## Background
Homes, bars and dining rooms want a bell that calls people to the table or to last orders and looks at home on the wall between calls. The product is a wall ornament: a small ship's wheel that does not turn, carrying a working ship's bell rung by a hand pull. It is not a rated navigation signal. About 1,000 will be made a year.

## Goals
- One flick of the pull gives a clear note that is heard in the next room.
- The bell's mouth is at least 90 mm across.
- If somebody knocks the bell, it gives way by at least 40 degrees toward the wall and away from it, then returns by itself.
- At rest, at least 25 mm is free between the bell's lip and the wheel, for a hand with a polishing cloth.
- The pull ends at least 150 mm below the bell's mouth, and comes off for washing without tools.

## Constraints
- Wall space: 340 mm wide, 470 mm high including the pull, and 190 mm deep with the bell at rest.
- Mass: 1.8 kg at most.
- Wall fixing: ordinary 4 mm screws with 7 to 8 mm heads, in 6 mm plugs. The product hooks on and lifts off without tools.
- Loads: a 50 N downward tug on the pull does no damage. A 10 N sideways tug turns the wheel on the wall by no more than 1 degree.
- Environment: indoors, 30 to 70% relative humidity, frequent handling.

# The design

## What a tug does to a bell that stands off the wall

The bell and its fittings weigh about 0.6 kg by estimate, so a 50 N tug puts 56 N on the bell's pivot. The pivot stands 119.8 mm from the wall. The overhang tips the wheel about its lower edge and pulls the upper wall screw outward with about 56 × 119.8 / 218 = 31 N, plus a little for the wheel's own weight. The same screw carries about 65 N downward.

A 10 N sideways tug acts at the clapper's tail, 238 mm below that screw. On one screw the wheel would swing like a pendulum.

## Where the bell hangs, and what holds the wheel

| Choice | Alternative | Why it loses | Taken |
| --- | --- | --- | --- |
| Bell's place | Below the rim | 134 + 110 + 12 + 87 + 150 = 493 mm high with this wheel, over 470; one rim segment takes the whole overhang | In front of the hub, about 420 mm high |
| Bell's mounting | Fixed to the arm | Gives way by 0 degrees when knocked | Hinged |
| Wheel | Cast brass | Solid and this size, the rim's middle layer alone is 343 cm³, or 2.9 kg | Hardwood |
| Steadying | Two screws side by side at the top | The 15 N weight resists 10 × 238 N·mm only if they are 317 mm apart, wider than the rim | One screw at the top, one 215 mm below |
| Spokes | Eight | Flats on a 44 mm core shrink to 18 mm, too narrow for 20 mm blocks | Six |

## Hooking on at the top, steadying at the bottom

A 2 mm brass plate with a 9 mm entry and a 4.5 mm slot carries the weight. Its slot ends above the rim, where the screw's head has free room.

The lower screw runs in a keyhole routed into the rear ring and open at the ring's edge. With the catch below turned aside, lifting the wheel 9 mm frees both screws: an 8 mm head at radius 98 needs 8 mm to pass the ring's 102 mm edge. The lower screw takes 10 × 238 / 215 = 11 N sideways. Its head must stand 4.5 mm off the wall, to clear a 4 mm wooden lip.

Without a catch, an upward knock of 9 mm would unhook the wheel, and about 1.5 kg could fall on somebody. So a 2 mm brass catch sits on a flat on the top felloe, with its rear end under the upper screw's head. The wheel can rise 117.25 - 2 - 111 = 4.3 mm at most before the catch meets that screw. A knock pushes along the catch's own screw, so it doesn't turn the catch aside. A finger does.

## A rim that doesn't rely on end grain

A ring cut from one board has grain running straight across the rim in two places. Six segments shorten the grain's run-out, but their ends glue poorly. So the rim has three layers:

- Six 18 mm felloes lie between the spokes' square blocks.
- Three 9 mm arcs in front and three behind bridge the joints.
- Front joints fall on the felloes' middles and rear joints on spokes, so the front ring is unbroken over every block.

Housings 0.3 mm wider than the blocks on each side, and similar gaps between arcs, leave the wood room to move.

Each spoke has a 7.9 mm tenon, 12 mm long. The overhang loads four spokes with about 22 N each at the rim. That gives 22 × 52 / 48.4 = 24 MPa at the tenon, ignoring help from its shoulder.

## The arm and the hinge

The arm is 11 mm deep and 7 mm wide. It is weakest where it leaves its plinth, 69 mm inside the pivot: 56 × 69 / 97.8 = 40 MPa, about half the cast brass's yield.

The foot's two upper screws share 56 × 81 / 37.7 = 120 N. The third sits under the fork, so its round-headed screw is turned by a 5 mm blade through the empty 6.1 mm slot.

The bell's 5.5 mm tongue has 0.6 mm of side play in the fork. The pin's shoulder seats against the inner face of the far cheek, so the nut clamps that cheek alone and can't pinch the tongue.

The bell swings 48.7 degrees inward, until its skirt meets the hub cap's edge, and 74.5 degrees outward. A pivot nearer the wall would save depth but bring the skirt to the hub sooner.

## Voice

A spun shell has nearly one thickness throughout. A casting can be about 3.1 mm in the waist and 5.3 mm where the clapper strikes. The crown moves least, so the bell is clamped there.

The clapper hangs on a split ring and its 18 mm ball travels 29 mm, striking about 13 mm above the lip. A second split ring holds the pull and opens by hand.

## Pieces and how they are made

At 1,000 a year, patterns and drilling jigs pay, but dies do not.

| Pieces | Material | Process and what it asks |
| --- | --- | --- |
| Bell | Brass CC754S | Sand-cast on a core, turned outside; inside left as cast, except for the nut's seat |
| Bracket | Brass CC754S | Sand-cast, parted along the arm with 2 degrees of draft on arm root and head; foot, fork and holes machined |
| Clapper | Brass CC754S | Sand-cast, drilled in a jig, tumbled; flat eyes |
| Crown lug | Brass C360 | Turned from bar, then milled and drilled |
| Pivot pin | Brass C360 | Turned from 7 mm hexagon bar |
| Hanger, catch, hub disc | Brass C260 | Cut from 2 and 0.8 mm sheet |
| Hub, felloes, arcs | Rosewood | Routed from planed boards |
| Spokes | Rosewood | Turned from 20 mm square stock, blocks left square |
| Plugs | Rosewood | Cut to length |

Bought: 24 ring screws 3 × 20, four brass screws 3.5 × 20 for the foot and the catch, an M4 cap nut, a self-locking M8 nut, two 15 mm split rings and a braided cotton lanyard.

## Order of assembly

1. Glue the spokes into the hub, then the felloes between their blocks, with the catch's felloe at the top.
2. Glue on the rear arcs, lay the hanger in its recess and drive the rear screws; two of them also hold the hanger.
3. Glue and screw on the front arcs. Plug the holes, sand, stain and lacquer.
4. Screw the disc and bracket to the hub, and the catch to the top felloe, just tight enough to stay where a finger turns it.
5. Clamp the lug through the bell's crown, then link the clapper below the nut. The ring also keeps the nut from coming off.
6. Hang the bell on its pin, lock the cap nut with thread locker and link the pull.

## Check against the brief

| Target | Verdict |
| --- | --- |
| 340 mm wide | Met: 307 mm |
| 470 mm high | Met: about 420 mm |
| 190 mm deep | Met: 169.8 mm |
| 1.8 kg | Met: about 1.5 kg by estimate |
| Mouth 90 mm or more | Met: 100 mm |
| Gives way 40 degrees, returns by itself | Met: 48.7 inward, 74.5 outward; both are under 90, so the bell's weight brings it back |
| 25 mm behind the lip | Met: 33.8 mm to the rim |
| Pull 150 mm below the mouth | Met: about 180 mm |
| Pull off without tools | Met: split ring |
| 4 mm screws, hooks on and off | Met: 4.5 mm slots take the shanks and 9 mm entries the 8 mm heads; a finger turns the catch and a 9 mm lift frees both |
| 10 N sideways, 1 degree | Met: slot play allows about 0.3 degrees |
| 50 N tug | To be tested; the arm is at about half its yield |
| Heard in the next room | To be tested |
| 30 to 70% humidity, frequent handling | To be tested |
| 1,000 a year | Not shown yet: the processes suit the number, but the hours per wheel, with 24 ring screws and 12 plugs, must be worked out before release |

Trade-offs I accept:

- At the inward stop, the lip is only about 1.3 mm from the lower spokes.
- The hanger shows 15.5 mm above the rim.
- The long arcs have short grain near their ends and rely on the felloes behind.
- The ring screws and plugs cost handwork.
- The third foot screw can't be reached with the bell in place.

One thing I don't accept is a wheel that a knock can unhook. Before release, the catch must hold the wheel on its upper screw in a test with upward knocks, and stay closed while the bell is rung. It only helps if it is turned back after the wheel is hung, so the mounting instructions must say so.

design.py (build123d, millimetres) builds the pieces and their assembly, and ends with product, the parts list, where each made piece names the folder of its shop programs. Its other words: bodies: what moves as one, the first standing still; joins: how the copies of a body hold; joints: a tree, each at 0 in the pose drawn; after: joints that move first; holds_by: the pair that keeps a setting, or hand, or load; stops: copies that meet at the end of a range; order: each copy with the way it comes from, and how far; show: about six seconds of the product at work; stands: false if it is held, hung or bolted down; mounted: what a wall, door or bench holds; slack: loose by nature, but captive; in_place: wound, tied or threaded where it sits; carries: the load of its use; yearly: how many are made in a year; spec: the ratings, loads, sizes and flows of such a product.

FILE: design.py
"""On the wall +y is up and the bell hangs along -y."""
from math import cos, radians, sin

from build123d import *


# Wheel
SPOKES, ARCS = 6, 3
PITCH, ARC_ANGLE = 360 / SPOKES, 360 / ARCS
GLUE, ROOM = 0.1, 0.3  # a glue line, and room where wood must not bind
ARC_SPAN = ARC_ANGLE - 0.2  # leaves that room at the butts of a ring
RING_IN, RING_OUT, RING_T, EDGE_R = 81, 102, 9, 1
FELLOE_IN, FELLOE_OUT, FELLOE_T = 77, 109.5, 18
BLOCK = 20
HOUSING = (BLOCK - FELLOE_T) / 2  # the blocks are let into both rings
SPOKE_Z, RIM_T = RING_T + FELLOE_T / 2, 2 * RING_T + FELLOE_T
SCREW_CIRCLE = (RING_IN + RING_OUT) / 2
FRONT_SCREW = 13  # degrees from a felloe's middle
REAR_SCREW = 6  # degrees from a felloe's middle
RING_SCREW, SCREW_L, RING_PILOT, RING_CLEAR, RING_HEAD = 3, 20, 2.1, 3.4, 6  # countersunk wood screws
PLUG_HOLE = 6.5
PLUG_T = 4
CAP_D, CAP_T = 78, 10  # the cap's edge stops the bell head on, before the lip can wedge between two spokes
CORE_R = 22  # centre to the six flats of the hub's core
SOCKET_D, SOCKET_MOUTH, SOCKET_DEPTH, TENON = 8, 9.5, 12.5, 12
HUB_Z = SPOKE_Z + BLOCK / 2 + CAP_T
DISC_D, DISC_T, DISC_HOLE = 76, 0.8, 4.5
TIP, BULB_R, COVE = 153.5, 8.7, 0.8
CORNER = 15  # the turned outline passes outside the square blocks
TENON_R = (SOCKET_D - GLUE) / 2
# Turned outlines: (distance from the wheel's centre, radius, rounding)
SPOKE_TENON = [(CORE_R - TENON, TENON_R - 1), (CORE_R - TENON + 1, TENON_R), (CORE_R, TENON_R), (CORE_R, CORNER)]
SPOKE_BEADS = [(33, CORNER), (36.5, 11, 5), (38, 5.8, COVE), (42, 9.5, 3.7), (46, 5.5, COVE), (49.5, 7, 4.5), (56, 5, COVE),
               (58.5, 8, 2), (61, 5.3, COVE), (65, 9.3, 3.8), (69, 5.5, COVE), (70.5, 11, 5), (74, CORNER)]
SPOKE_HANDLE = [(111, CORNER), (114.5, 11, 5), (115.5, 6, COVE), (119.5, 9.7, 3.8), (123.5, 5.7, COVE), (125.5, 7.7, 1.6),
                (128, 5.5, 3), (133, 5, 12), (TIP, 12.8, BULB_R), (TIP, 0)]

# Keyhole hanger for a 4 mm wall screw with a 7 to 8 mm head
HANGER_W, HANGER_T, HANGER_FROM, HANGER_TO = 30, 2, 83, 125
KEY_D, KEY_SLOT, KEY_AT, KEY_RISE = 9, 4.5, 108, 9
# An open keyhole in the bottom of the rear ring drops over a second such screw, 215 below the first, so that ringing can't slew the wheel
STEADY_END, STEADY_LIP = 95, 4
# A catch on top of the rim reaches under the first screw's head, so that a knock can't lift the wheel off; its screw's grip holds it, and a finger turns it aside
CATCH_Y, CATCH_L, CATCH_W, CATCH_T = 109, 31, 10, 2

# Bracket: (y, height above the underside of its foot, rounding)
FOOT_Z, FOOT_T, FOOT_STOCK = HUB_Z + DISC_T, 3.5, 1.5
DRAFT, FOOT_RIDGE = 2, 0.2  # both ways from the parting
FOOT_W, FOOT_TOP, FOOT_EDGE = 42, 18, 1
FOOT_TIP = -28
TOP_SCREWS = [(-12.5, 12.5), (12.5, 12.5)]
TIP_SCREW = (0, -17)  # round-headed, as no countersink gets past the fork, and driven through it by a 5 mm blade before the bell is hung
FOOT_SCREWS = [*TOP_SCREWS, TIP_SCREW]
FOOT_SCREW, FOOT_PILOT, FOOT_CLEAR, FOOT_HEAD = 3.5, 2.5, 4, 7  # brass wood screws
ARM_Y, ARM_W, ARM_T = 3.5, 11, 7
PLINTH = [(15, 19, 7.5, 2), (11, 14, 12, 1.2)]  # width, length, height and root fillet of each step
ARM_PATH = [(ARM_Y, 2), (ARM_Y, 21, 60), (26, 79, 15), (-4, 83.5)]
PIVOT_Y, PIVOT_H = -22, 81
HEAD_W, NECK_Y, HEAD_Y = 13.5, 1, -4
HEAD_SIDE = [(NECK_Y, 78.5, 1.5), (NECK_Y, 87, 1.5), (HEAD_Y, 92.5, 4), (-15, 92, 17), (-28, 85, 7), (-28, 75.5, 5.5), (HEAD_Y, 73, 4)]
FORK_W, FORK_ROOT, CHEEK = 6.1, -10, HEAD_W / 2

# Pivot pin: (radius, height above the underside of its head, rounding)
PIN_D, PIVOT_HOLE, SHANK_HOLE, HEAD_PLAY, PIN_LEAD = 5.9, 6, 4.3, 0.3, 0.2
PIN_THREAD, PIN_PITCH, THREAD_L, PIN_END = 4, 0.7, 6, 3.8  # M4 for a DIN 1587 cap nut
PIN_BODY, PIN_L = HEAD_PLAY + CHEEK + FORK_W / 2, HEAD_PLAY + HEAD_W + PIN_END
PIN_SIDE = [(PIN_THREAD / 2 - 0.4, -PIN_L), (PIN_THREAD / 2, 0.4 - PIN_L), (PIN_THREAD / 2, -PIN_BODY),
            (PIN_D / 2 - PIN_LEAD, -PIN_BODY), (PIN_D / 2, 3 * PIN_LEAD - PIN_BODY), (PIN_D / 2, 0)]
DOME_FLATS = 7
DOME_SIDE = [(3.5, 0), (4.1, 0.45), (4.1, 2.75), (3.5, 3.2), (3.3, 3.2), (3.3, 8, 3.2), (0, 8)]  # the cap nut, and the head that matches it

# Bell: (radius, height above the mouth, rounding)
BELL_R, BELL_H = 50, 71
CROWN_T, CROWN_HOLE, SEAT_R = 4.5, 8.5, 10
BELL_OUTSIDE = [(BELL_R, 0, 0.5), (BELL_R, 2, 1), (48.5, 3.2, 1), (46.8, 7.5, 8), (44.8, 10, 0.6), (43.6, 10, 0.5), (40.5, 15.5, 0.6), (39.3, 15.5, 0.5),
                (36.5, 21, 0.6), (35.3, 21, 0.5), (28.5, 33, 35), (25.5, 67.5, 12), (SEAT_R, BELL_H)]
BELL_INSIDE = [(SEAT_R, BELL_H - CROWN_T), (22.7, 64, 9), (25.5, 32, 38), (37, 10.5, 15), (47.5, 0)]  # left as cast: thin waist, thick sound bow
LUG_T, LUG_R, LUG_ROOT, LUG_DROP, LUG_TOP, COLLAR_R, COLLAR_H = 5.5, 7, 1.5, 16, 7.5, 9, 7.5
LUG_SIDE = [(COLLAR_R - 1, 0), (COLLAR_R - 1, 1.5, 0.8), (COLLAR_R, 2.5, 1), (COLLAR_R, COLLAR_H, 1), (LUG_R, COLLAR_H, 0.6), (LUG_R - 0.5, LUG_DROP + LUG_TOP, 2)]
STUD_D, STUD_PITCH, STUD_L, STUD_THREAD = 8, 1.25, 15, 12  # the lug's M8 stud passes through the crown
TAB_D, TAB_DROP, TAB_END = 6.4, 18.5, 22.5  # its flat end carries the clapper, and is narrow enough for the nut to pass
STUD_SIDE = [(TAB_D / 2 - 0.8, -TAB_END), (TAB_D / 2, 0.8 - TAB_END), (TAB_D / 2, -STUD_L), (STUD_D / 2, 0.8 - STUD_L), (STUD_D / 2, 0)]
NUT_FLATS, NUT_SIDE = 13, [(6.5, 0), (7.6, 0.8), (7.6, 6), (6.5, 6.8), (6.1, 6.8), (6.1, 8.3), (5.2, 9.2)]  # ISO 7040 M8

# Split rings, and the three flat eyes that they are wound into
LINK_D, LINK_WIRE = 15, 1.5
EYE_T, EYE_HOLE = 3, 3
EYE_CHAMFER, EYE_SAG = 0.4, 0.5  # the wire lies on the bottom of its hole
LINK_R = (LINK_D - LINK_WIRE) / 2
LINK_DROP = LINK_R + EYE_SAG  # from the centre of an eye to that of its ring

# Clapper: lengths from the centre of its top eye
CLAPPER_L, BALL_D, TAIL_L, TAIL_EYE = 37.5, 18, 50, 10
STEM_D, TOP_EYE = 6, 9

# Pull
CORD_D, LOOP_R, BRAID_R, KNOT_D, KNOT_ROWS, PULL_HEADING, LOOP_RISE = 3, 4.5, 4.3, 11, 22, 201, 35
END_KNOT = 22

BELL_REST, CLAPPER_AT = 41.3, 24
BELL_OPEN, STRIKE = 164.5, 32.3  # where the root of the lug's tongue meets the fork, and the ball the sound bow


def outline(corners):
    """A flat shape through (x, y) or (x, y, rounding) corners."""
    with BuildSketch() as shape:
        with BuildLine():
            Polyline([c[:2] for c in corners], close=True)
        make_face()
        for x, y, radius in (c for c in corners if len(c) == 3):
            fillet(shape.vertices().sort_by_distance((x, y))[0], radius)
    return shape.sketch


def rounded_path(corners):
    """An open line through such corners."""
    line = Wire.make_polygon([c[:2] for c in corners], close=False)
    for x, y, radius in (c for c in corners if len(c) == 3):
        line = line.fillet_2d(radius, [line.vertices().sort_by_distance((x, y))[0]])
    return line


def polar(radius, angle):
    return radius * cos(radians(angle)), radius * sin(radians(angle))


def sector(inner, outer, angle):
    """Part of a ring, even about +y."""
    with BuildSketch() as shape:
        Circle(outer)
        Circle(inner, mode=Mode.SUBTRACT)
        Polygon((0, 0), *[polar(2 * outer, 90 + a) for a in (-angle / 2, 0, angle / 2)], align=None, mode=Mode.INTERSECT)
    return shape.sketch


def screw_places(*angles):
    return [polar(SCREW_CIRCLE, 90 + side * a) for a in angles for side in (-1, 1)]


def drilled(d, depth):
    """The room that a 118 degree drill leaves below z = 0."""
    with BuildPart() as hole:
        with BuildSketch(Plane.XZ):
            add(outline([(0, 0), (0, -depth - 0.3 * d), (d / 2, -depth), (d / 2, 0)]))
        revolve(axis=Axis.Z)
    return hole.part


def turned_hexagon(side, flats):
    """An outline turned from hexagon bar."""
    with BuildPart() as piece:
        with BuildSketch(Plane.XZ):
            add(outline(side))
        revolve(axis=Axis.Z)
        with BuildSketch():
            RegularPolygon(flats / 2, 6, major_radius=False)
        extrude(amount=2 * PIN_L, both=True, mode=Mode.INTERSECT)
    return piece.part


FRONT_HOLES = screw_places(FRONT_SCREW, PITCH - FRONT_SCREW)
REAR_HOLES = screw_places(PITCH / 2 - REAR_SCREW, PITCH / 2 + REAR_SCREW)
FRONT_HOUSINGS, REAR_HOUSINGS = (-PITCH / 2, PITCH / 2), (-PITCH, 0, PITCH)
BOTTOM = (Align.CENTER, Align.CENTER, Align.MIN)
OUTWARD = (Align.CENTER, Align.MIN)


def make_hub():
    with BuildPart() as hub:
        with BuildSketch(Plane.XY.offset(HUB_Z)):
            RegularPolygon(CORE_R, SPOKES, major_radius=False, rotation=PITCH / 2)
        extrude(amount=-CAP_T - BLOCK)
        with BuildSketch(Plane.XY.offset(HUB_Z)):
            Circle(CAP_D / 2)
        extrude(amount=ROOM - CAP_T)
        with Locations((0, 0, SPOKE_Z)), PolarLocations(CORE_R, SPOKES):
            add(drilled(SOCKET_D, SOCKET_DEPTH), rotation=(0, 90, 0), mode=Mode.SUBTRACT)
            Cone(0, SOCKET_MOUTH / 2, SOCKET_MOUTH / 2, rotation=(0, 90, 0), align=(Align.CENTER, Align.CENTER, Align.MAX), mode=Mode.SUBTRACT)
        with Locations([(x, y, HUB_Z) for x, y in FOOT_SCREWS]):
            add(drilled(FOOT_PILOT, SCREW_L - FOOT_T - DISC_T), mode=Mode.SUBTRACT)
    return hub.part


def make_spoke():
    with BuildPart() as spoke:
        with BuildSketch():
            add(outline([(CORE_R - TENON, 0), *SPOKE_TENON, *SPOKE_BEADS, *SPOKE_HANDLE]))
        revolve(axis=Axis.X)
        Box(3 * TIP, BLOCK, BLOCK, mode=Mode.INTERSECT)
    return spoke.part


def make_felloe():
    with BuildPart() as felloe:
        with BuildSketch():
            add(sector(FELLOE_IN, FELLOE_OUT, PITCH))
            for side in (-1, 1):
                Rectangle(BLOCK + 2 * GLUE, TIP, rotation=side * PITCH / 2, align=OUTWARD, mode=Mode.SUBTRACT)
        extrude(amount=FELLOE_T)
        with Locations(screw_places(FRONT_SCREW, REAR_SCREW)):
            Hole(RING_PILOT / 2)
    return felloe.part


def make_top_felloe():  # with a flat and a pilot hole for the catch
    with BuildPart() as felloe:
        add(make_felloe())
        with Locations((0, CATCH_Y, FELLOE_T / 2)):
            Box(2 * FELLOE_OUT, 5, 2 * FELLOE_T, align=(Align.CENTER, Align.MIN, Align.CENTER), mode=Mode.SUBTRACT)
            add(drilled(FOOT_PILOT, SCREW_L - CATCH_T), rotation=(-90, 0, 0), mode=Mode.SUBTRACT)
    return felloe.part


def ring_arc(housings):
    """A third of a face ring, show face up, with housings for the spoke blocks underneath."""
    with BuildPart() as arc:
        extrude(sector(RING_IN, RING_OUT, ARC_SPAN), RING_T)
        fillet(arc.edges().filter_by(GeomType.CIRCLE).group_by(Axis.Z)[-1], EDGE_R)
        with BuildSketch():
            for angle in housings:
                Rectangle(BLOCK + 2 * ROOM, TIP, rotation=angle, align=OUTWARD)
        extrude(amount=HOUSING, mode=Mode.SUBTRACT)
    return arc.part


def make_front_arc():
    with BuildPart() as arc:
        add(ring_arc(FRONT_HOUSINGS))
        with Locations([(x, y, RING_T) for x, y in FRONT_HOLES]):
            Hole(PLUG_HOLE / 2, PLUG_T)
        with Locations([(x, y, RING_T - PLUG_T) for x, y in FRONT_HOLES]):
            CounterSinkHole(RING_CLEAR / 2, RING_HEAD / 2, counter_sink_angle=90)
    return arc.part


def make_rear_arc():  # its joints lie on the spokes, between those of the front ring
    with BuildPart() as arc:
        add(ring_arc(REAR_HOUSINGS))
        with Locations([(x, y, RING_T) for x, y in REAR_HOLES]):
            CounterSinkHole(RING_CLEAR / 2, RING_HEAD / 2, counter_sink_angle=90)
    return arc.part


def make_hanger_arc():  # the hanger is let in flush
    with BuildPart() as arc:
        add(make_rear_arc())
        with BuildSketch(Plane.XY.offset(RING_T)):
            Rectangle(HANGER_W + 2 * ROOM, TIP, rotation=PITCH / 2, align=OUTWARD)
        extrude(amount=-HANGER_T, mode=Mode.SUBTRACT)
    return arc.part


def make_lower_arc():  # the screw's head lies between the lips of the keyhole and the felloe
    with BuildPart() as arc:
        add(make_rear_arc())
        for width, depth in ((KEY_D, RING_T - STEADY_LIP), (KEY_SLOT, RING_T)):
            with BuildSketch():
                SlotCenterPoint(polar(RING_OUT, 90 - PITCH / 2), polar(STEADY_END, 90 - PITCH / 2), width)
            extrude(amount=depth, mode=Mode.SUBTRACT)
    return arc.part


def make_plug():
    with BuildPart() as plug:
        Cylinder((PLUG_HOLE - GLUE) / 2, PLUG_T, align=BOTTOM)
    return plug.part


def hanger_blank():
    half = HANGER_W / 2
    with BuildSketch() as blank:
        add(outline([(-half, HANGER_FROM, 3), (half, HANGER_FROM, 3), (half, HANGER_TO, 12), (-half, HANGER_TO, 12)]))
        with Locations((0, KEY_AT)):
            Circle(KEY_D / 2, mode=Mode.SUBTRACT)
        SlotCenterPoint((0, KEY_AT + KEY_RISE / 2), (0, KEY_AT + KEY_RISE), KEY_SLOT, mode=Mode.SUBTRACT)
    return blank.sketch


def make_hanger():
    with BuildPart() as hanger:
        extrude(hanger_blank(), HANGER_T)
        with Locations([(x, y, HANGER_T) for x, y in screw_places(REAR_SCREW)]):
            CounterSinkHole(RING_CLEAR / 2, RING_HEAD / 2, counter_sink_angle=90)
    return hanger.part


def make_catch():
    with BuildPart() as catch:
        with BuildSketch():
            SlotOverall(CATCH_L, CATCH_W, rotation=90)
        extrude(amount=CATCH_T)
        with Locations((0, 0, CATCH_T)):
            CounterSinkHole(FOOT_CLEAR / 2, FOOT_HEAD / 2, counter_sink_angle=90)
    return catch.part


def make_hub_disc():
    with BuildPart() as disc:
        with BuildSketch():
            Circle(DISC_D / 2)
            with Locations(FOOT_SCREWS):
                Circle(DISC_HOLE / 2, mode=Mode.SUBTRACT)
        extrude(amount=DISC_T)
    return disc.part


def bracket_casting():
    """Parted at x = 0, with stock under the foot."""
    half = FOOT_W / 2
    with BuildPart() as head:
        with BuildSketch(Plane.YZ):
            add(outline(HEAD_SIDE))
        extrude(amount=CHEEK, both=True, taper=DRAFT)
        fillet(head.faces().filter_by(Axis.X).edges(), 1)
        side = [(ARM_T / 2 - 1, NECK_Y + 1), (CHEEK + 1, HEAD_Y - 1), (CHEEK + 1, 2 * PIVOT_Y)]
        extrude(outline(side + [(-x, y) for x, y in side[::-1]]), 2 * PIVOT_H, both=True, mode=Mode.INTERSECT)
    with BuildPart() as bracket:
        with BuildSketch(Plane.YZ):
            with Locations((0, -FOOT_STOCK)):
                Rectangle(2 * FOOT_W, FOOT_STOCK + FOOT_T + FOOT_RIDGE, align=OUTWARD)
        extrude(amount=half, both=True, taper=DRAFT / 2)
        shield = outline([(0, FOOT_TIP, 4), (half - 3, -3, 45), (half - 1, FOOT_TOP, 4), (0, FOOT_TOP + 3, 60), (1 - half, FOOT_TOP, 4), (3 - half, -3, 45)])
        extrude(shield, 2 * FOOT_T, both=True, mode=Mode.INTERSECT)
        fillet([e for e in bracket.edges() if e.bounding_box().min.Z > 0 and abs(e.center().X) > 0.1], FOOT_EDGE)
        for width, length, height, root in PLINTH:
            with BuildPart(mode=Mode.PRIVATE) as step:
                with BuildSketch(Plane.YZ):
                    with Locations((ARM_Y, 0.5)):
                        Rectangle(length, height - 0.5, align=OUTWARD)
                extrude(amount=width / 2, both=True, taper=DRAFT)
                fillet(step.edges().filter_by(lambda e: abs(e.center().X) > 1), 1)
            add(step.part)
            fillet(bracket.edges(Select.NEW), root)
        with BuildSketch(Plane.XY.offset(ARM_PATH[0][1])):
            with Locations((0, ARM_Y)):
                SlotOverall(ARM_W, ARM_T, rotation=90)
        sweep(path=Plane.YZ * rounded_path(ARM_PATH))
        add(head.part)
    return bracket.part


def make_bracket():
    with BuildPart() as bracket:
        add(bracket_casting())
        split(bisect_by=Plane.XY)
        with Locations((0, FORK_ROOT, PIVOT_H)):
            Box(FORK_W, 30, 30, align=(Align.CENTER, Align.MAX, Align.CENTER), mode=Mode.SUBTRACT)
        with Locations(Plane.YZ * Pos(PIVOT_Y, PIVOT_H)):
            Hole(SHANK_HOLE / 2)
            Cylinder(PIVOT_HOLE / 2, HEAD_W, align=(Align.CENTER, Align.CENTER, Align.MAX), mode=Mode.SUBTRACT)
        with Locations([(x, y, FOOT_T) for x, y in TOP_SCREWS]):
            CounterSinkHole(FOOT_CLEAR / 2, FOOT_HEAD / 2, FOOT_T + 1, 90)
        with Locations(TIP_SCREW):
            Hole(FOOT_CLEAR / 2, 2 * FOOT_T)
    return bracket.part


def make_pivot_pin():  # the nut clamps one cheek against the pin's shoulder, so the fork can't pinch the lug
    return turned_hexagon([(0, -PIN_L), *PIN_SIDE, *DOME_SIDE], DOME_FLATS)


def bell_section():
    return outline([*BELL_OUTSIDE, (CROWN_HOLE / 2, BELL_H), (CROWN_HOLE / 2, BELL_H - CROWN_T), *BELL_INSIDE])


def make_bell():
    with BuildPart() as bell:
        with BuildSketch(Plane.XZ):
            add(bell_section())
        revolve(axis=Axis.Z)
    return bell.part


def eye_hole():
    """The room that a drill and two countersinks leave in a flat eye, along y."""
    r, half = EYE_HOLE / 2, EYE_T / 2
    side = [(0, half), (r + EYE_CHAMFER, half), (r, half - EYE_CHAMFER)]
    with BuildPart() as hole:
        with BuildSketch():
            add(outline(side + [(x, -y) for x, y in side[::-1]]))
        revolve(axis=Axis.Y)
    return hole.part


def make_crown_lug():
    with BuildPart() as lug:
        with BuildSketch(Plane.XZ):
            add(outline([(0, -TAB_END), *STUD_SIDE, *LUG_SIDE, (0, LUG_DROP + LUG_TOP)]))
        revolve(axis=Axis.Z)
        for plane, thickness, root, end in ((Plane.XZ, LUG_T, COLLAR_H, 30), (Plane.YZ, EYE_T, -STUD_L, -30)):  # tongue and tab
            with BuildSketch(plane):
                for side in (-1, 1):
                    add(outline([(side * thickness / 2, root, LUG_ROOT), (side * 12, root), (side * 12, end), (side * thickness / 2, end)]))
            extrude(amount=COLLAR_R, both=True, mode=Mode.SUBTRACT)
        with Locations(Plane.YZ * Pos(0, LUG_DROP)):
            Hole(PIVOT_HOLE / 2)
        with Locations((0, 0, -TAB_DROP)):
            add(eye_hole(), mode=Mode.SUBTRACT)
    return lug.part


def clapper_casting():
    """Parted at y = 0."""
    with BuildPart() as clapper:
        with BuildSketch(Plane.XZ):
            add(outline([(0, -3), (EYE_T / 2 - 0.2, -3), (STEM_D / 2 - 0.5, -10), (STEM_D / 2, -CLAPPER_L), (0, -CLAPPER_L)]))
        revolve(axis=Axis.Z)
        with Locations((0, 0, -CLAPPER_L)):
            Sphere(BALL_D / 2)
        with BuildSketch(Plane.XZ):
            Circle(TOP_EYE / 2)
            SlotCenterPoint((0, 4 - TAIL_L), (0, -TAIL_L), TAIL_EYE)
        extrude(amount=EYE_T / 2, both=True, taper=3 * DRAFT)
    return clapper.part


def make_clapper():
    with BuildPart() as clapper:
        add(clapper_casting())
        with Locations((0, 0, 0), (0, 0, -TAIL_L)):
            add(eye_hole(), mode=Mode.SUBTRACT)
    return clapper.part


def make_split_ring():  # its two turns are drawn as one
    with BuildPart() as ring:
        Torus(LINK_R, LINK_WIRE / 2, rotation=(0, 90, 0))
    return ring.part


# Places of the moving pieces
PIVOT = Pos(0, PIVOT_Y, FOOT_Z + PIVOT_H)
CROWN = PIVOT * Rot(-BELL_REST, 0, 0) * Pos(0, 0, -LUG_DROP)
HANG = CROWN * Pos(0, 0, -TAB_DROP) * Rot(0, CLAPPER_AT, 0)
CLAPPER = HANG * Pos(0, 0, -2 * LINK_DROP)
ROPE_RING = CLAPPER * Pos(0, 0, -TAIL_L - LINK_DROP)
TAIL = (ROPE_RING * Pos(0, 0, -LINK_R)).position

def make_pull():
    """Braided cotton lanyard: a cord eye round the origin, then rows of crown knots over the rim to an end knot."""
    floor, rim = END_KNOT / 2 - TAIL.Z, RIM_T + BRAID_R + KNOT_D / 2 - TAIL.Z
    line = Plane.XZ.rotated((0, 0, PULL_HEADING)) * rounded_path([(LOOP_R + CORD_D, rim), (32, rim + 1, 45), (86, floor, 50), (134, floor)])
    rows = [Plane(line @ (k / KNOT_ROWS), z_dir=line % (k / KNOT_ROWS), x_dir=polar(1, PULL_HEADING + 90)) for k in range(KNOT_ROWS)]
    with BuildPart() as pull:
        with Locations([row.location * Rot(0, 0, 45 * k) for k, row in enumerate(rows)]), PolarLocations(BRAID_R, 4):
            Sphere(KNOT_D / 2, rotation=(0, 90, 0))
        with Locations(line @ 1):
            Sphere(END_KNOT / 2)
        with Locations(Rot(90 - BELL_REST, 0, 0) * Pos(polar(LOOP_R - CORD_D / 2 - LINK_WIRE / 2 - ROOM, 180 - LOOP_RISE))):
            Torus(LOOP_R, CORD_D / 2)
    return pull.part


def make_wood_screw(d, round_head=False):
    head = [(d / 2, 0), (d, 0), (d, 0.7 * d, 0.65 * d), (0, 0.7 * d)] if round_head else [(d / 2, -d / 2), (d, 0), (0, 0)]
    with BuildPart() as screw:
        with BuildSketch(Plane.XZ):
            add(outline([(0, -SCREW_L), (0.1, -SCREW_L), (d / 2, 1.2 * d - SCREW_L), *head]))
        revolve(axis=Axis.Z)
        with Locations((0, 0, head[-1][1])):
            Box(2 * d, 0.8, d / 2, mode=Mode.SUBTRACT)
    return screw.part


def make_cap_nut():
    return turned_hexagon([(PIN_THREAD / 2, 0), *DOME_SIDE, (0, 4.8), (PIN_THREAD / 2, 4.8)], DOME_FLATS)


def make_crown_nut():
    return turned_hexagon([(STUD_D / 2, 0), *NUT_SIDE, (STUD_D / 2, NUT_SIDE[-1][1])], NUT_FLATS)

if __name__ == "__main__":
    spoke, felloe, front_arc, plug, split_ring = make_spoke(), make_felloe(), make_front_arc(), make_plug(), make_split_ring()
    ring_screw, foot_screw = make_wood_screw(RING_SCREW), make_wood_screw(FOOT_SCREW)
    fronts = [Pos(0, 0, RIM_T - RING_T) * Rot(0, 0, PITCH + k * ARC_ANGLE) for k in range(ARCS)]
    rears = [Pos(0, 0, RING_T) * Rot(0, 0, PITCH / 2 + k * ARC_ANGLE) * Rot(0, 180, 0) for k in range(ARCS)]
    plugs = [arc * Pos(x, y, RING_T - PLUG_T) for arc in fronts for x, y in FRONT_HOLES]
    assembly = Compound(children=[
        Location() * make_hub(),  # Hub-1
        *[Pos(0, 0, SPOKE_Z) * Rot(0, 0, k * PITCH) * spoke for k in range(SPOKES)],  # Spoke
        Pos(0, 0, RING_T) * make_top_felloe(),  # Top felloe-1
        *[Pos(0, 0, RING_T) * Rot(0, 0, k * PITCH) * felloe for k in range(1, SPOKES)],  # Felloe
        *[place * front_arc for place in fronts],  # Front arc
        rears[0] * make_hanger_arc(),  # Hanger arc-1
        rears[1] * make_lower_arc(),  # Lower arc-1
        rears[2] * make_rear_arc(),  # Rear arc-1
        *[place * ring_screw for place in plugs],  # Ring screw
        *[arc * Pos(x, y, RING_T) * ring_screw for arc in rears for x, y in REAR_HOLES],  # Ring screw
        *[place * plug for place in plugs],  # Plug
        Pos(0, 0, HANGER_T) * Rot(0, 180, 0) * make_hanger(),  # Hanger-1
        Pos(0, 0, HUB_Z) * make_hub_disc(),  # Hub disc-1
        Pos(0, 0, FOOT_Z) * make_bracket(),  # Bracket-1
        *[Pos(x, y, FOOT_Z + FOOT_T) * foot_screw for x, y in TOP_SCREWS],  # Foot screw
        Pos(*TIP_SCREW, FOOT_Z + FOOT_T + FOOT_RIDGE) * make_wood_screw(FOOT_SCREW, round_head=True),  # Tip screw-1
        Pos(0, CATCH_Y, SPOKE_Z) * Rot(-90, 0, 0) * make_catch(),  # Catch-1
        Pos(0, CATCH_Y + CATCH_T, SPOKE_Z) * Rot(-90, 0, 0) * foot_screw,  # Foot screw-3
        PIVOT * Rot(0, -90, 0) * Pos(0, 0, CHEEK + HEAD_PLAY) * make_pivot_pin(),  # Pivot pin-1
        PIVOT * Rot(0, 90, 0) * Pos(0, 0, CHEEK) * make_cap_nut(),  # Cap nut-1
        CROWN * make_crown_lug(),  # Crown lug-1
        CROWN * Pos(0, 0, -BELL_H) * make_bell(),  # Bell-1
        CROWN * Pos(0, 0, -CROWN_T) * Rot(180, 0, 0) * make_crown_nut(),  # Crown nut-1
        HANG * Pos(0, 0, -LINK_DROP) * split_ring,  # Split ring-1
        CLAPPER * make_clapper(),  # Clapper-1
        ROPE_RING * split_ring,  # Split ring-2
        Pos(TAIL) * make_pull(),  # Pull-1
    ])


def copies(name, count, first=1):
    return [f"{name}-{k}" for k in range(first, first + count)]


def thread(male, d, pitch, start, end):
    return {"male": male, "d": d, "pitch": pitch, "from": [0, 0, start], "to": [0, 0, end]}


WOOD = {"material": "rosewood", "finish": "mahogany"}  # stained red-brown and lacquered as one wheel, after its plugs are sanded flush
UP, DOWN = [0, 0, 1], [0, 0, -1]
BELL_UP, BELL_DOWN = list(CROWN.z_axis.direction), list(-CROWN.z_axis.direction)
SWING_AXIS = list(CLAPPER.y_axis.direction)
REARS = ["Hanger arc-1", "Lower arc-1", "Rear arc-1"]
FELLOES = ["Top felloe-1", *copies("Felloe", SPOKES - 1)]
PLUMB = 90 - BELL_REST  # as the bell hangs on the wall
product = {
    "name": "Ship's wheel wall bell",
    "yearly": 1000,
    "pieces": {
        **{name: {"folder": name.lower().replace(" ", "_"), **WOOD} for name in ("Hub", "Spoke", "Felloe", "Top felloe", "Front arc", "Rear arc", "Hanger arc", "Lower arc", "Plug")},
        "Hanger": {"folder": "hanger", "material": "brass C260", "finish": "brass"},
        "Catch": {"folder": "catch", "material": "brass C260", "finish": "brass"},
        "Hub disc": {"folder": "hub_disc", "material": "brass C260", "finish": "brass"},
        "Bracket": {"folder": "bracket", "material": "brass CC754S", "finish": "polished brass"},
        "Bell": {"folder": "bell", "material": "brass CC754S", "finish": "polished brass"},
        "Clapper": {"folder": "clapper", "material": "brass CC754S", "finish": "brass"},
        "Crown lug": {"folder": "crown_lug", "material": "brass C360", "finish": "polished brass", "threads": [thread(True, STUD_D, STUD_PITCH, -STUD_L, STUD_THREAD - STUD_L)]},
        "Pivot pin": {"folder": "pivot_pin", "material": "brass C360", "finish": "polished brass", "threads": [thread(True, PIN_THREAD, PIN_PITCH, -PIN_L, THREAD_L - PIN_L)]},
        "Ring screw": {"bought": "WOOD 3x20"},
        "Foot screw": {"bought": "WOOD 3.5x20", "material": "brass", "finish": "brass"},
        "Tip screw": {"bought": "DIN 96 round-head wood screw 3.5 x 20", "material": "brass", "finish": "brass", "grams": 2,
                      "threads": [thread(True, FOOT_SCREW, -1.6, -5, -SCREW_L)]},
        "Cap nut": {"bought": "DIN1587 M4", "material": "brass", "finish": "polished brass"},  # set with thread locker, as ringing shakes it
        "Crown nut": {"bought": "ISO7040 M8", "material": "brass", "finish": "brass"},
        "Split ring": {"bought": "split ring 15 x 1.5", "material": "stainless spring steel 301", "finish": "stainless steel", "grams": 0.7},
        "Pull": {"bought": "braided cotton bell lanyard 19 x 160", "material": "cotton rope", "finish": "white cotton", "grams": 20},
    },
    "bodies": {"wheel": ["Hub-1"], "bell": ["Crown lug-1", "Bell-1", "Crown nut-1"], "clapper": ["Clapper-1", *copies("Split ring", 2)], "pull": ["Pull-1"]},
    "joins": [
        *[[spoke, "Hub-1", "glue"] for spoke in copies("Spoke", SPOKES)],
        *[[piece, f"Spoke-{(k + j) % SPOKES + 1}", "glue"] for k, piece in enumerate(FELLOES) for j in (1, 2)],
        *[[f"Front arc-{k + 1}", FELLOES[(2 * k + j) % SPOKES], "glue"] for k in range(ARCS) for j in (0, 1, 2)],
        *[[arc, FELLOES[2 * k + j], "glue"] for k, arc in enumerate(REARS) for j in (0, 1)],
        *[[f"Front arc-{k + 1}", f"Spoke-{(2 * k + j) % SPOKES + 1}", "glue"] for k in range(ARCS) for j in (2, 3)],
        *[[arc, f"Spoke-{(2 * k + j) % SPOKES + 1}", "glue"] for k, arc in enumerate(REARS) for j in (1, 2, 3)],
        *[[f"Plug-{k + 1}", f"Front arc-{k // len(FRONT_HOLES) + 1}", "glue"] for k in range(2 * SPOKES)],
        *[[ring, "Clapper-1", "linked"] for ring in copies("Split ring", 2)],
    ],
    "joints": [
        {"name": "swing", "type": "hinge", "on": "wheel", "moves": "bell", "at": list(PIVOT.position), "axis": [-1, 0, 0], "range": [0, BELL_OPEN - BELL_REST], "holds_by": "hand"},
        # the ring lets the clapper swing any way, and the hinge is its sideways stroke, with both rings drawn into line by the pull
        {"name": "ring", "type": "hinge", "on": "bell", "moves": "clapper", "at": list(HANG.position), "axis": SWING_AXIS,
         "range": [-STRIKE - CLAPPER_AT, STRIKE - CLAPPER_AT], "after": {"swing": PLUMB}, "slack": True, "holds_by": "hand"},
        {"name": "pull", "type": "ball", "on": "clapper", "moves": "pull", "at": list(TAIL), "axis": SWING_AXIS, "slack": True, "holds_by": "hand"},
    ],
    "stops": [
        {"joint": "swing", "at": 0, "between": ["Bell-1", "Hub-1"]},
        {"joint": "swing", "at": BELL_OPEN - BELL_REST, "between": ["Crown lug-1", "Bracket-1"]},
        *[{"joint": "ring", "at": side * STRIKE - CLAPPER_AT, "between": ["Clapper-1", "Bell-1"]} for side in (-1, 1)],
    ],
    "order": [
        {"put": ["Hub-1"]},
        *[{"put": [f"Spoke-{k + 1}"], "from": [*polar(1, k * PITCH), 0], "travel": 30} for k in range(SPOKES)],
        {"put": FELLOES, "from": UP, "travel": 30},
        *[{"put": [arc], "from": DOWN, "travel": 15} for arc in REARS],
        {"put": ["Hanger-1"], "from": DOWN, "travel": 10},
        {"put": copies("Ring screw", 2 * SPOKES, 2 * SPOKES + 1), "from": DOWN, "travel": 25},
        *[{"put": [arc], "from": UP, "travel": 15} for arc in copies("Front arc", ARCS)],
        {"put": copies("Ring screw", 2 * SPOKES), "from": UP, "travel": 30},
        {"put": copies("Plug", 2 * SPOKES), "from": UP, "travel": 10},
        {"put": ["Hub disc-1"], "from": UP, "travel": 10},
        {"put": ["Bracket-1"], "from": UP, "travel": 10},
        {"put": [*copies("Foot screw", len(TOP_SCREWS)), "Tip screw-1"], "from": UP, "travel": 25},
        {"put": ["Catch-1"], "from": [0, 1, 0], "travel": 20},
        {"put": ["Foot screw-3"], "from": [0, 1, 0], "travel": 25},
        {"group": "bell", "steps": [
            {"put": ["Bell-1"]},
            {"put": ["Crown lug-1"], "from": BELL_UP, "travel": 30},
            {"put": ["Crown nut-1"], "from": BELL_DOWN, "travel": 75},
            {"put": ["Clapper-1"], "from": BELL_DOWN, "travel": 50},
            {"put": ["Split ring-1"], "in_place": "opened"}]},
        {"put": ["@bell"], "from": [0, -cos(radians(30)), sin(radians(30))], "travel": 60},
        {"put": ["Pivot pin-1"], "from": [-1, 0, 0], "travel": 25},
        {"put": ["Cap nut-1"], "from": [1, 0, 0], "travel": 10},
        {"put": ["Split ring-2"], "in_place": "opened"},
        {"put": ["Pull-1"], "in_place": "threaded"},  # its eye is wound into the split ring
    ],
    "show": [
        {"move": {"swing": PLUMB}, "seconds": 1.2},
        {"move": {"ring": -CLAPPER_AT, "pull.turn": CLAPPER_AT - 90}, "seconds": 0.8},
        *[{"move": {"ring": side * STRIKE - CLAPPER_AT}, "seconds": 0.5} for side in (1, -1, 1, -1)],
        {"move": {"ring": 0, "pull.turn": 0}, "seconds": 0.8},
        {"move": {"swing": 0}, "seconds": 1.2},
    ],
    "carries": [{"on": ["Clapper-1"], "newtons": 50, "way": [0, -1, 0]}, {"on": ["Clapper-1"], "newtons": 10, "way": [1, 0, 0]}],
    "spec": {"grams": 1500},
    "stands": False,
    "mounted": ["Hanger-1", "Lower arc-1"],
}
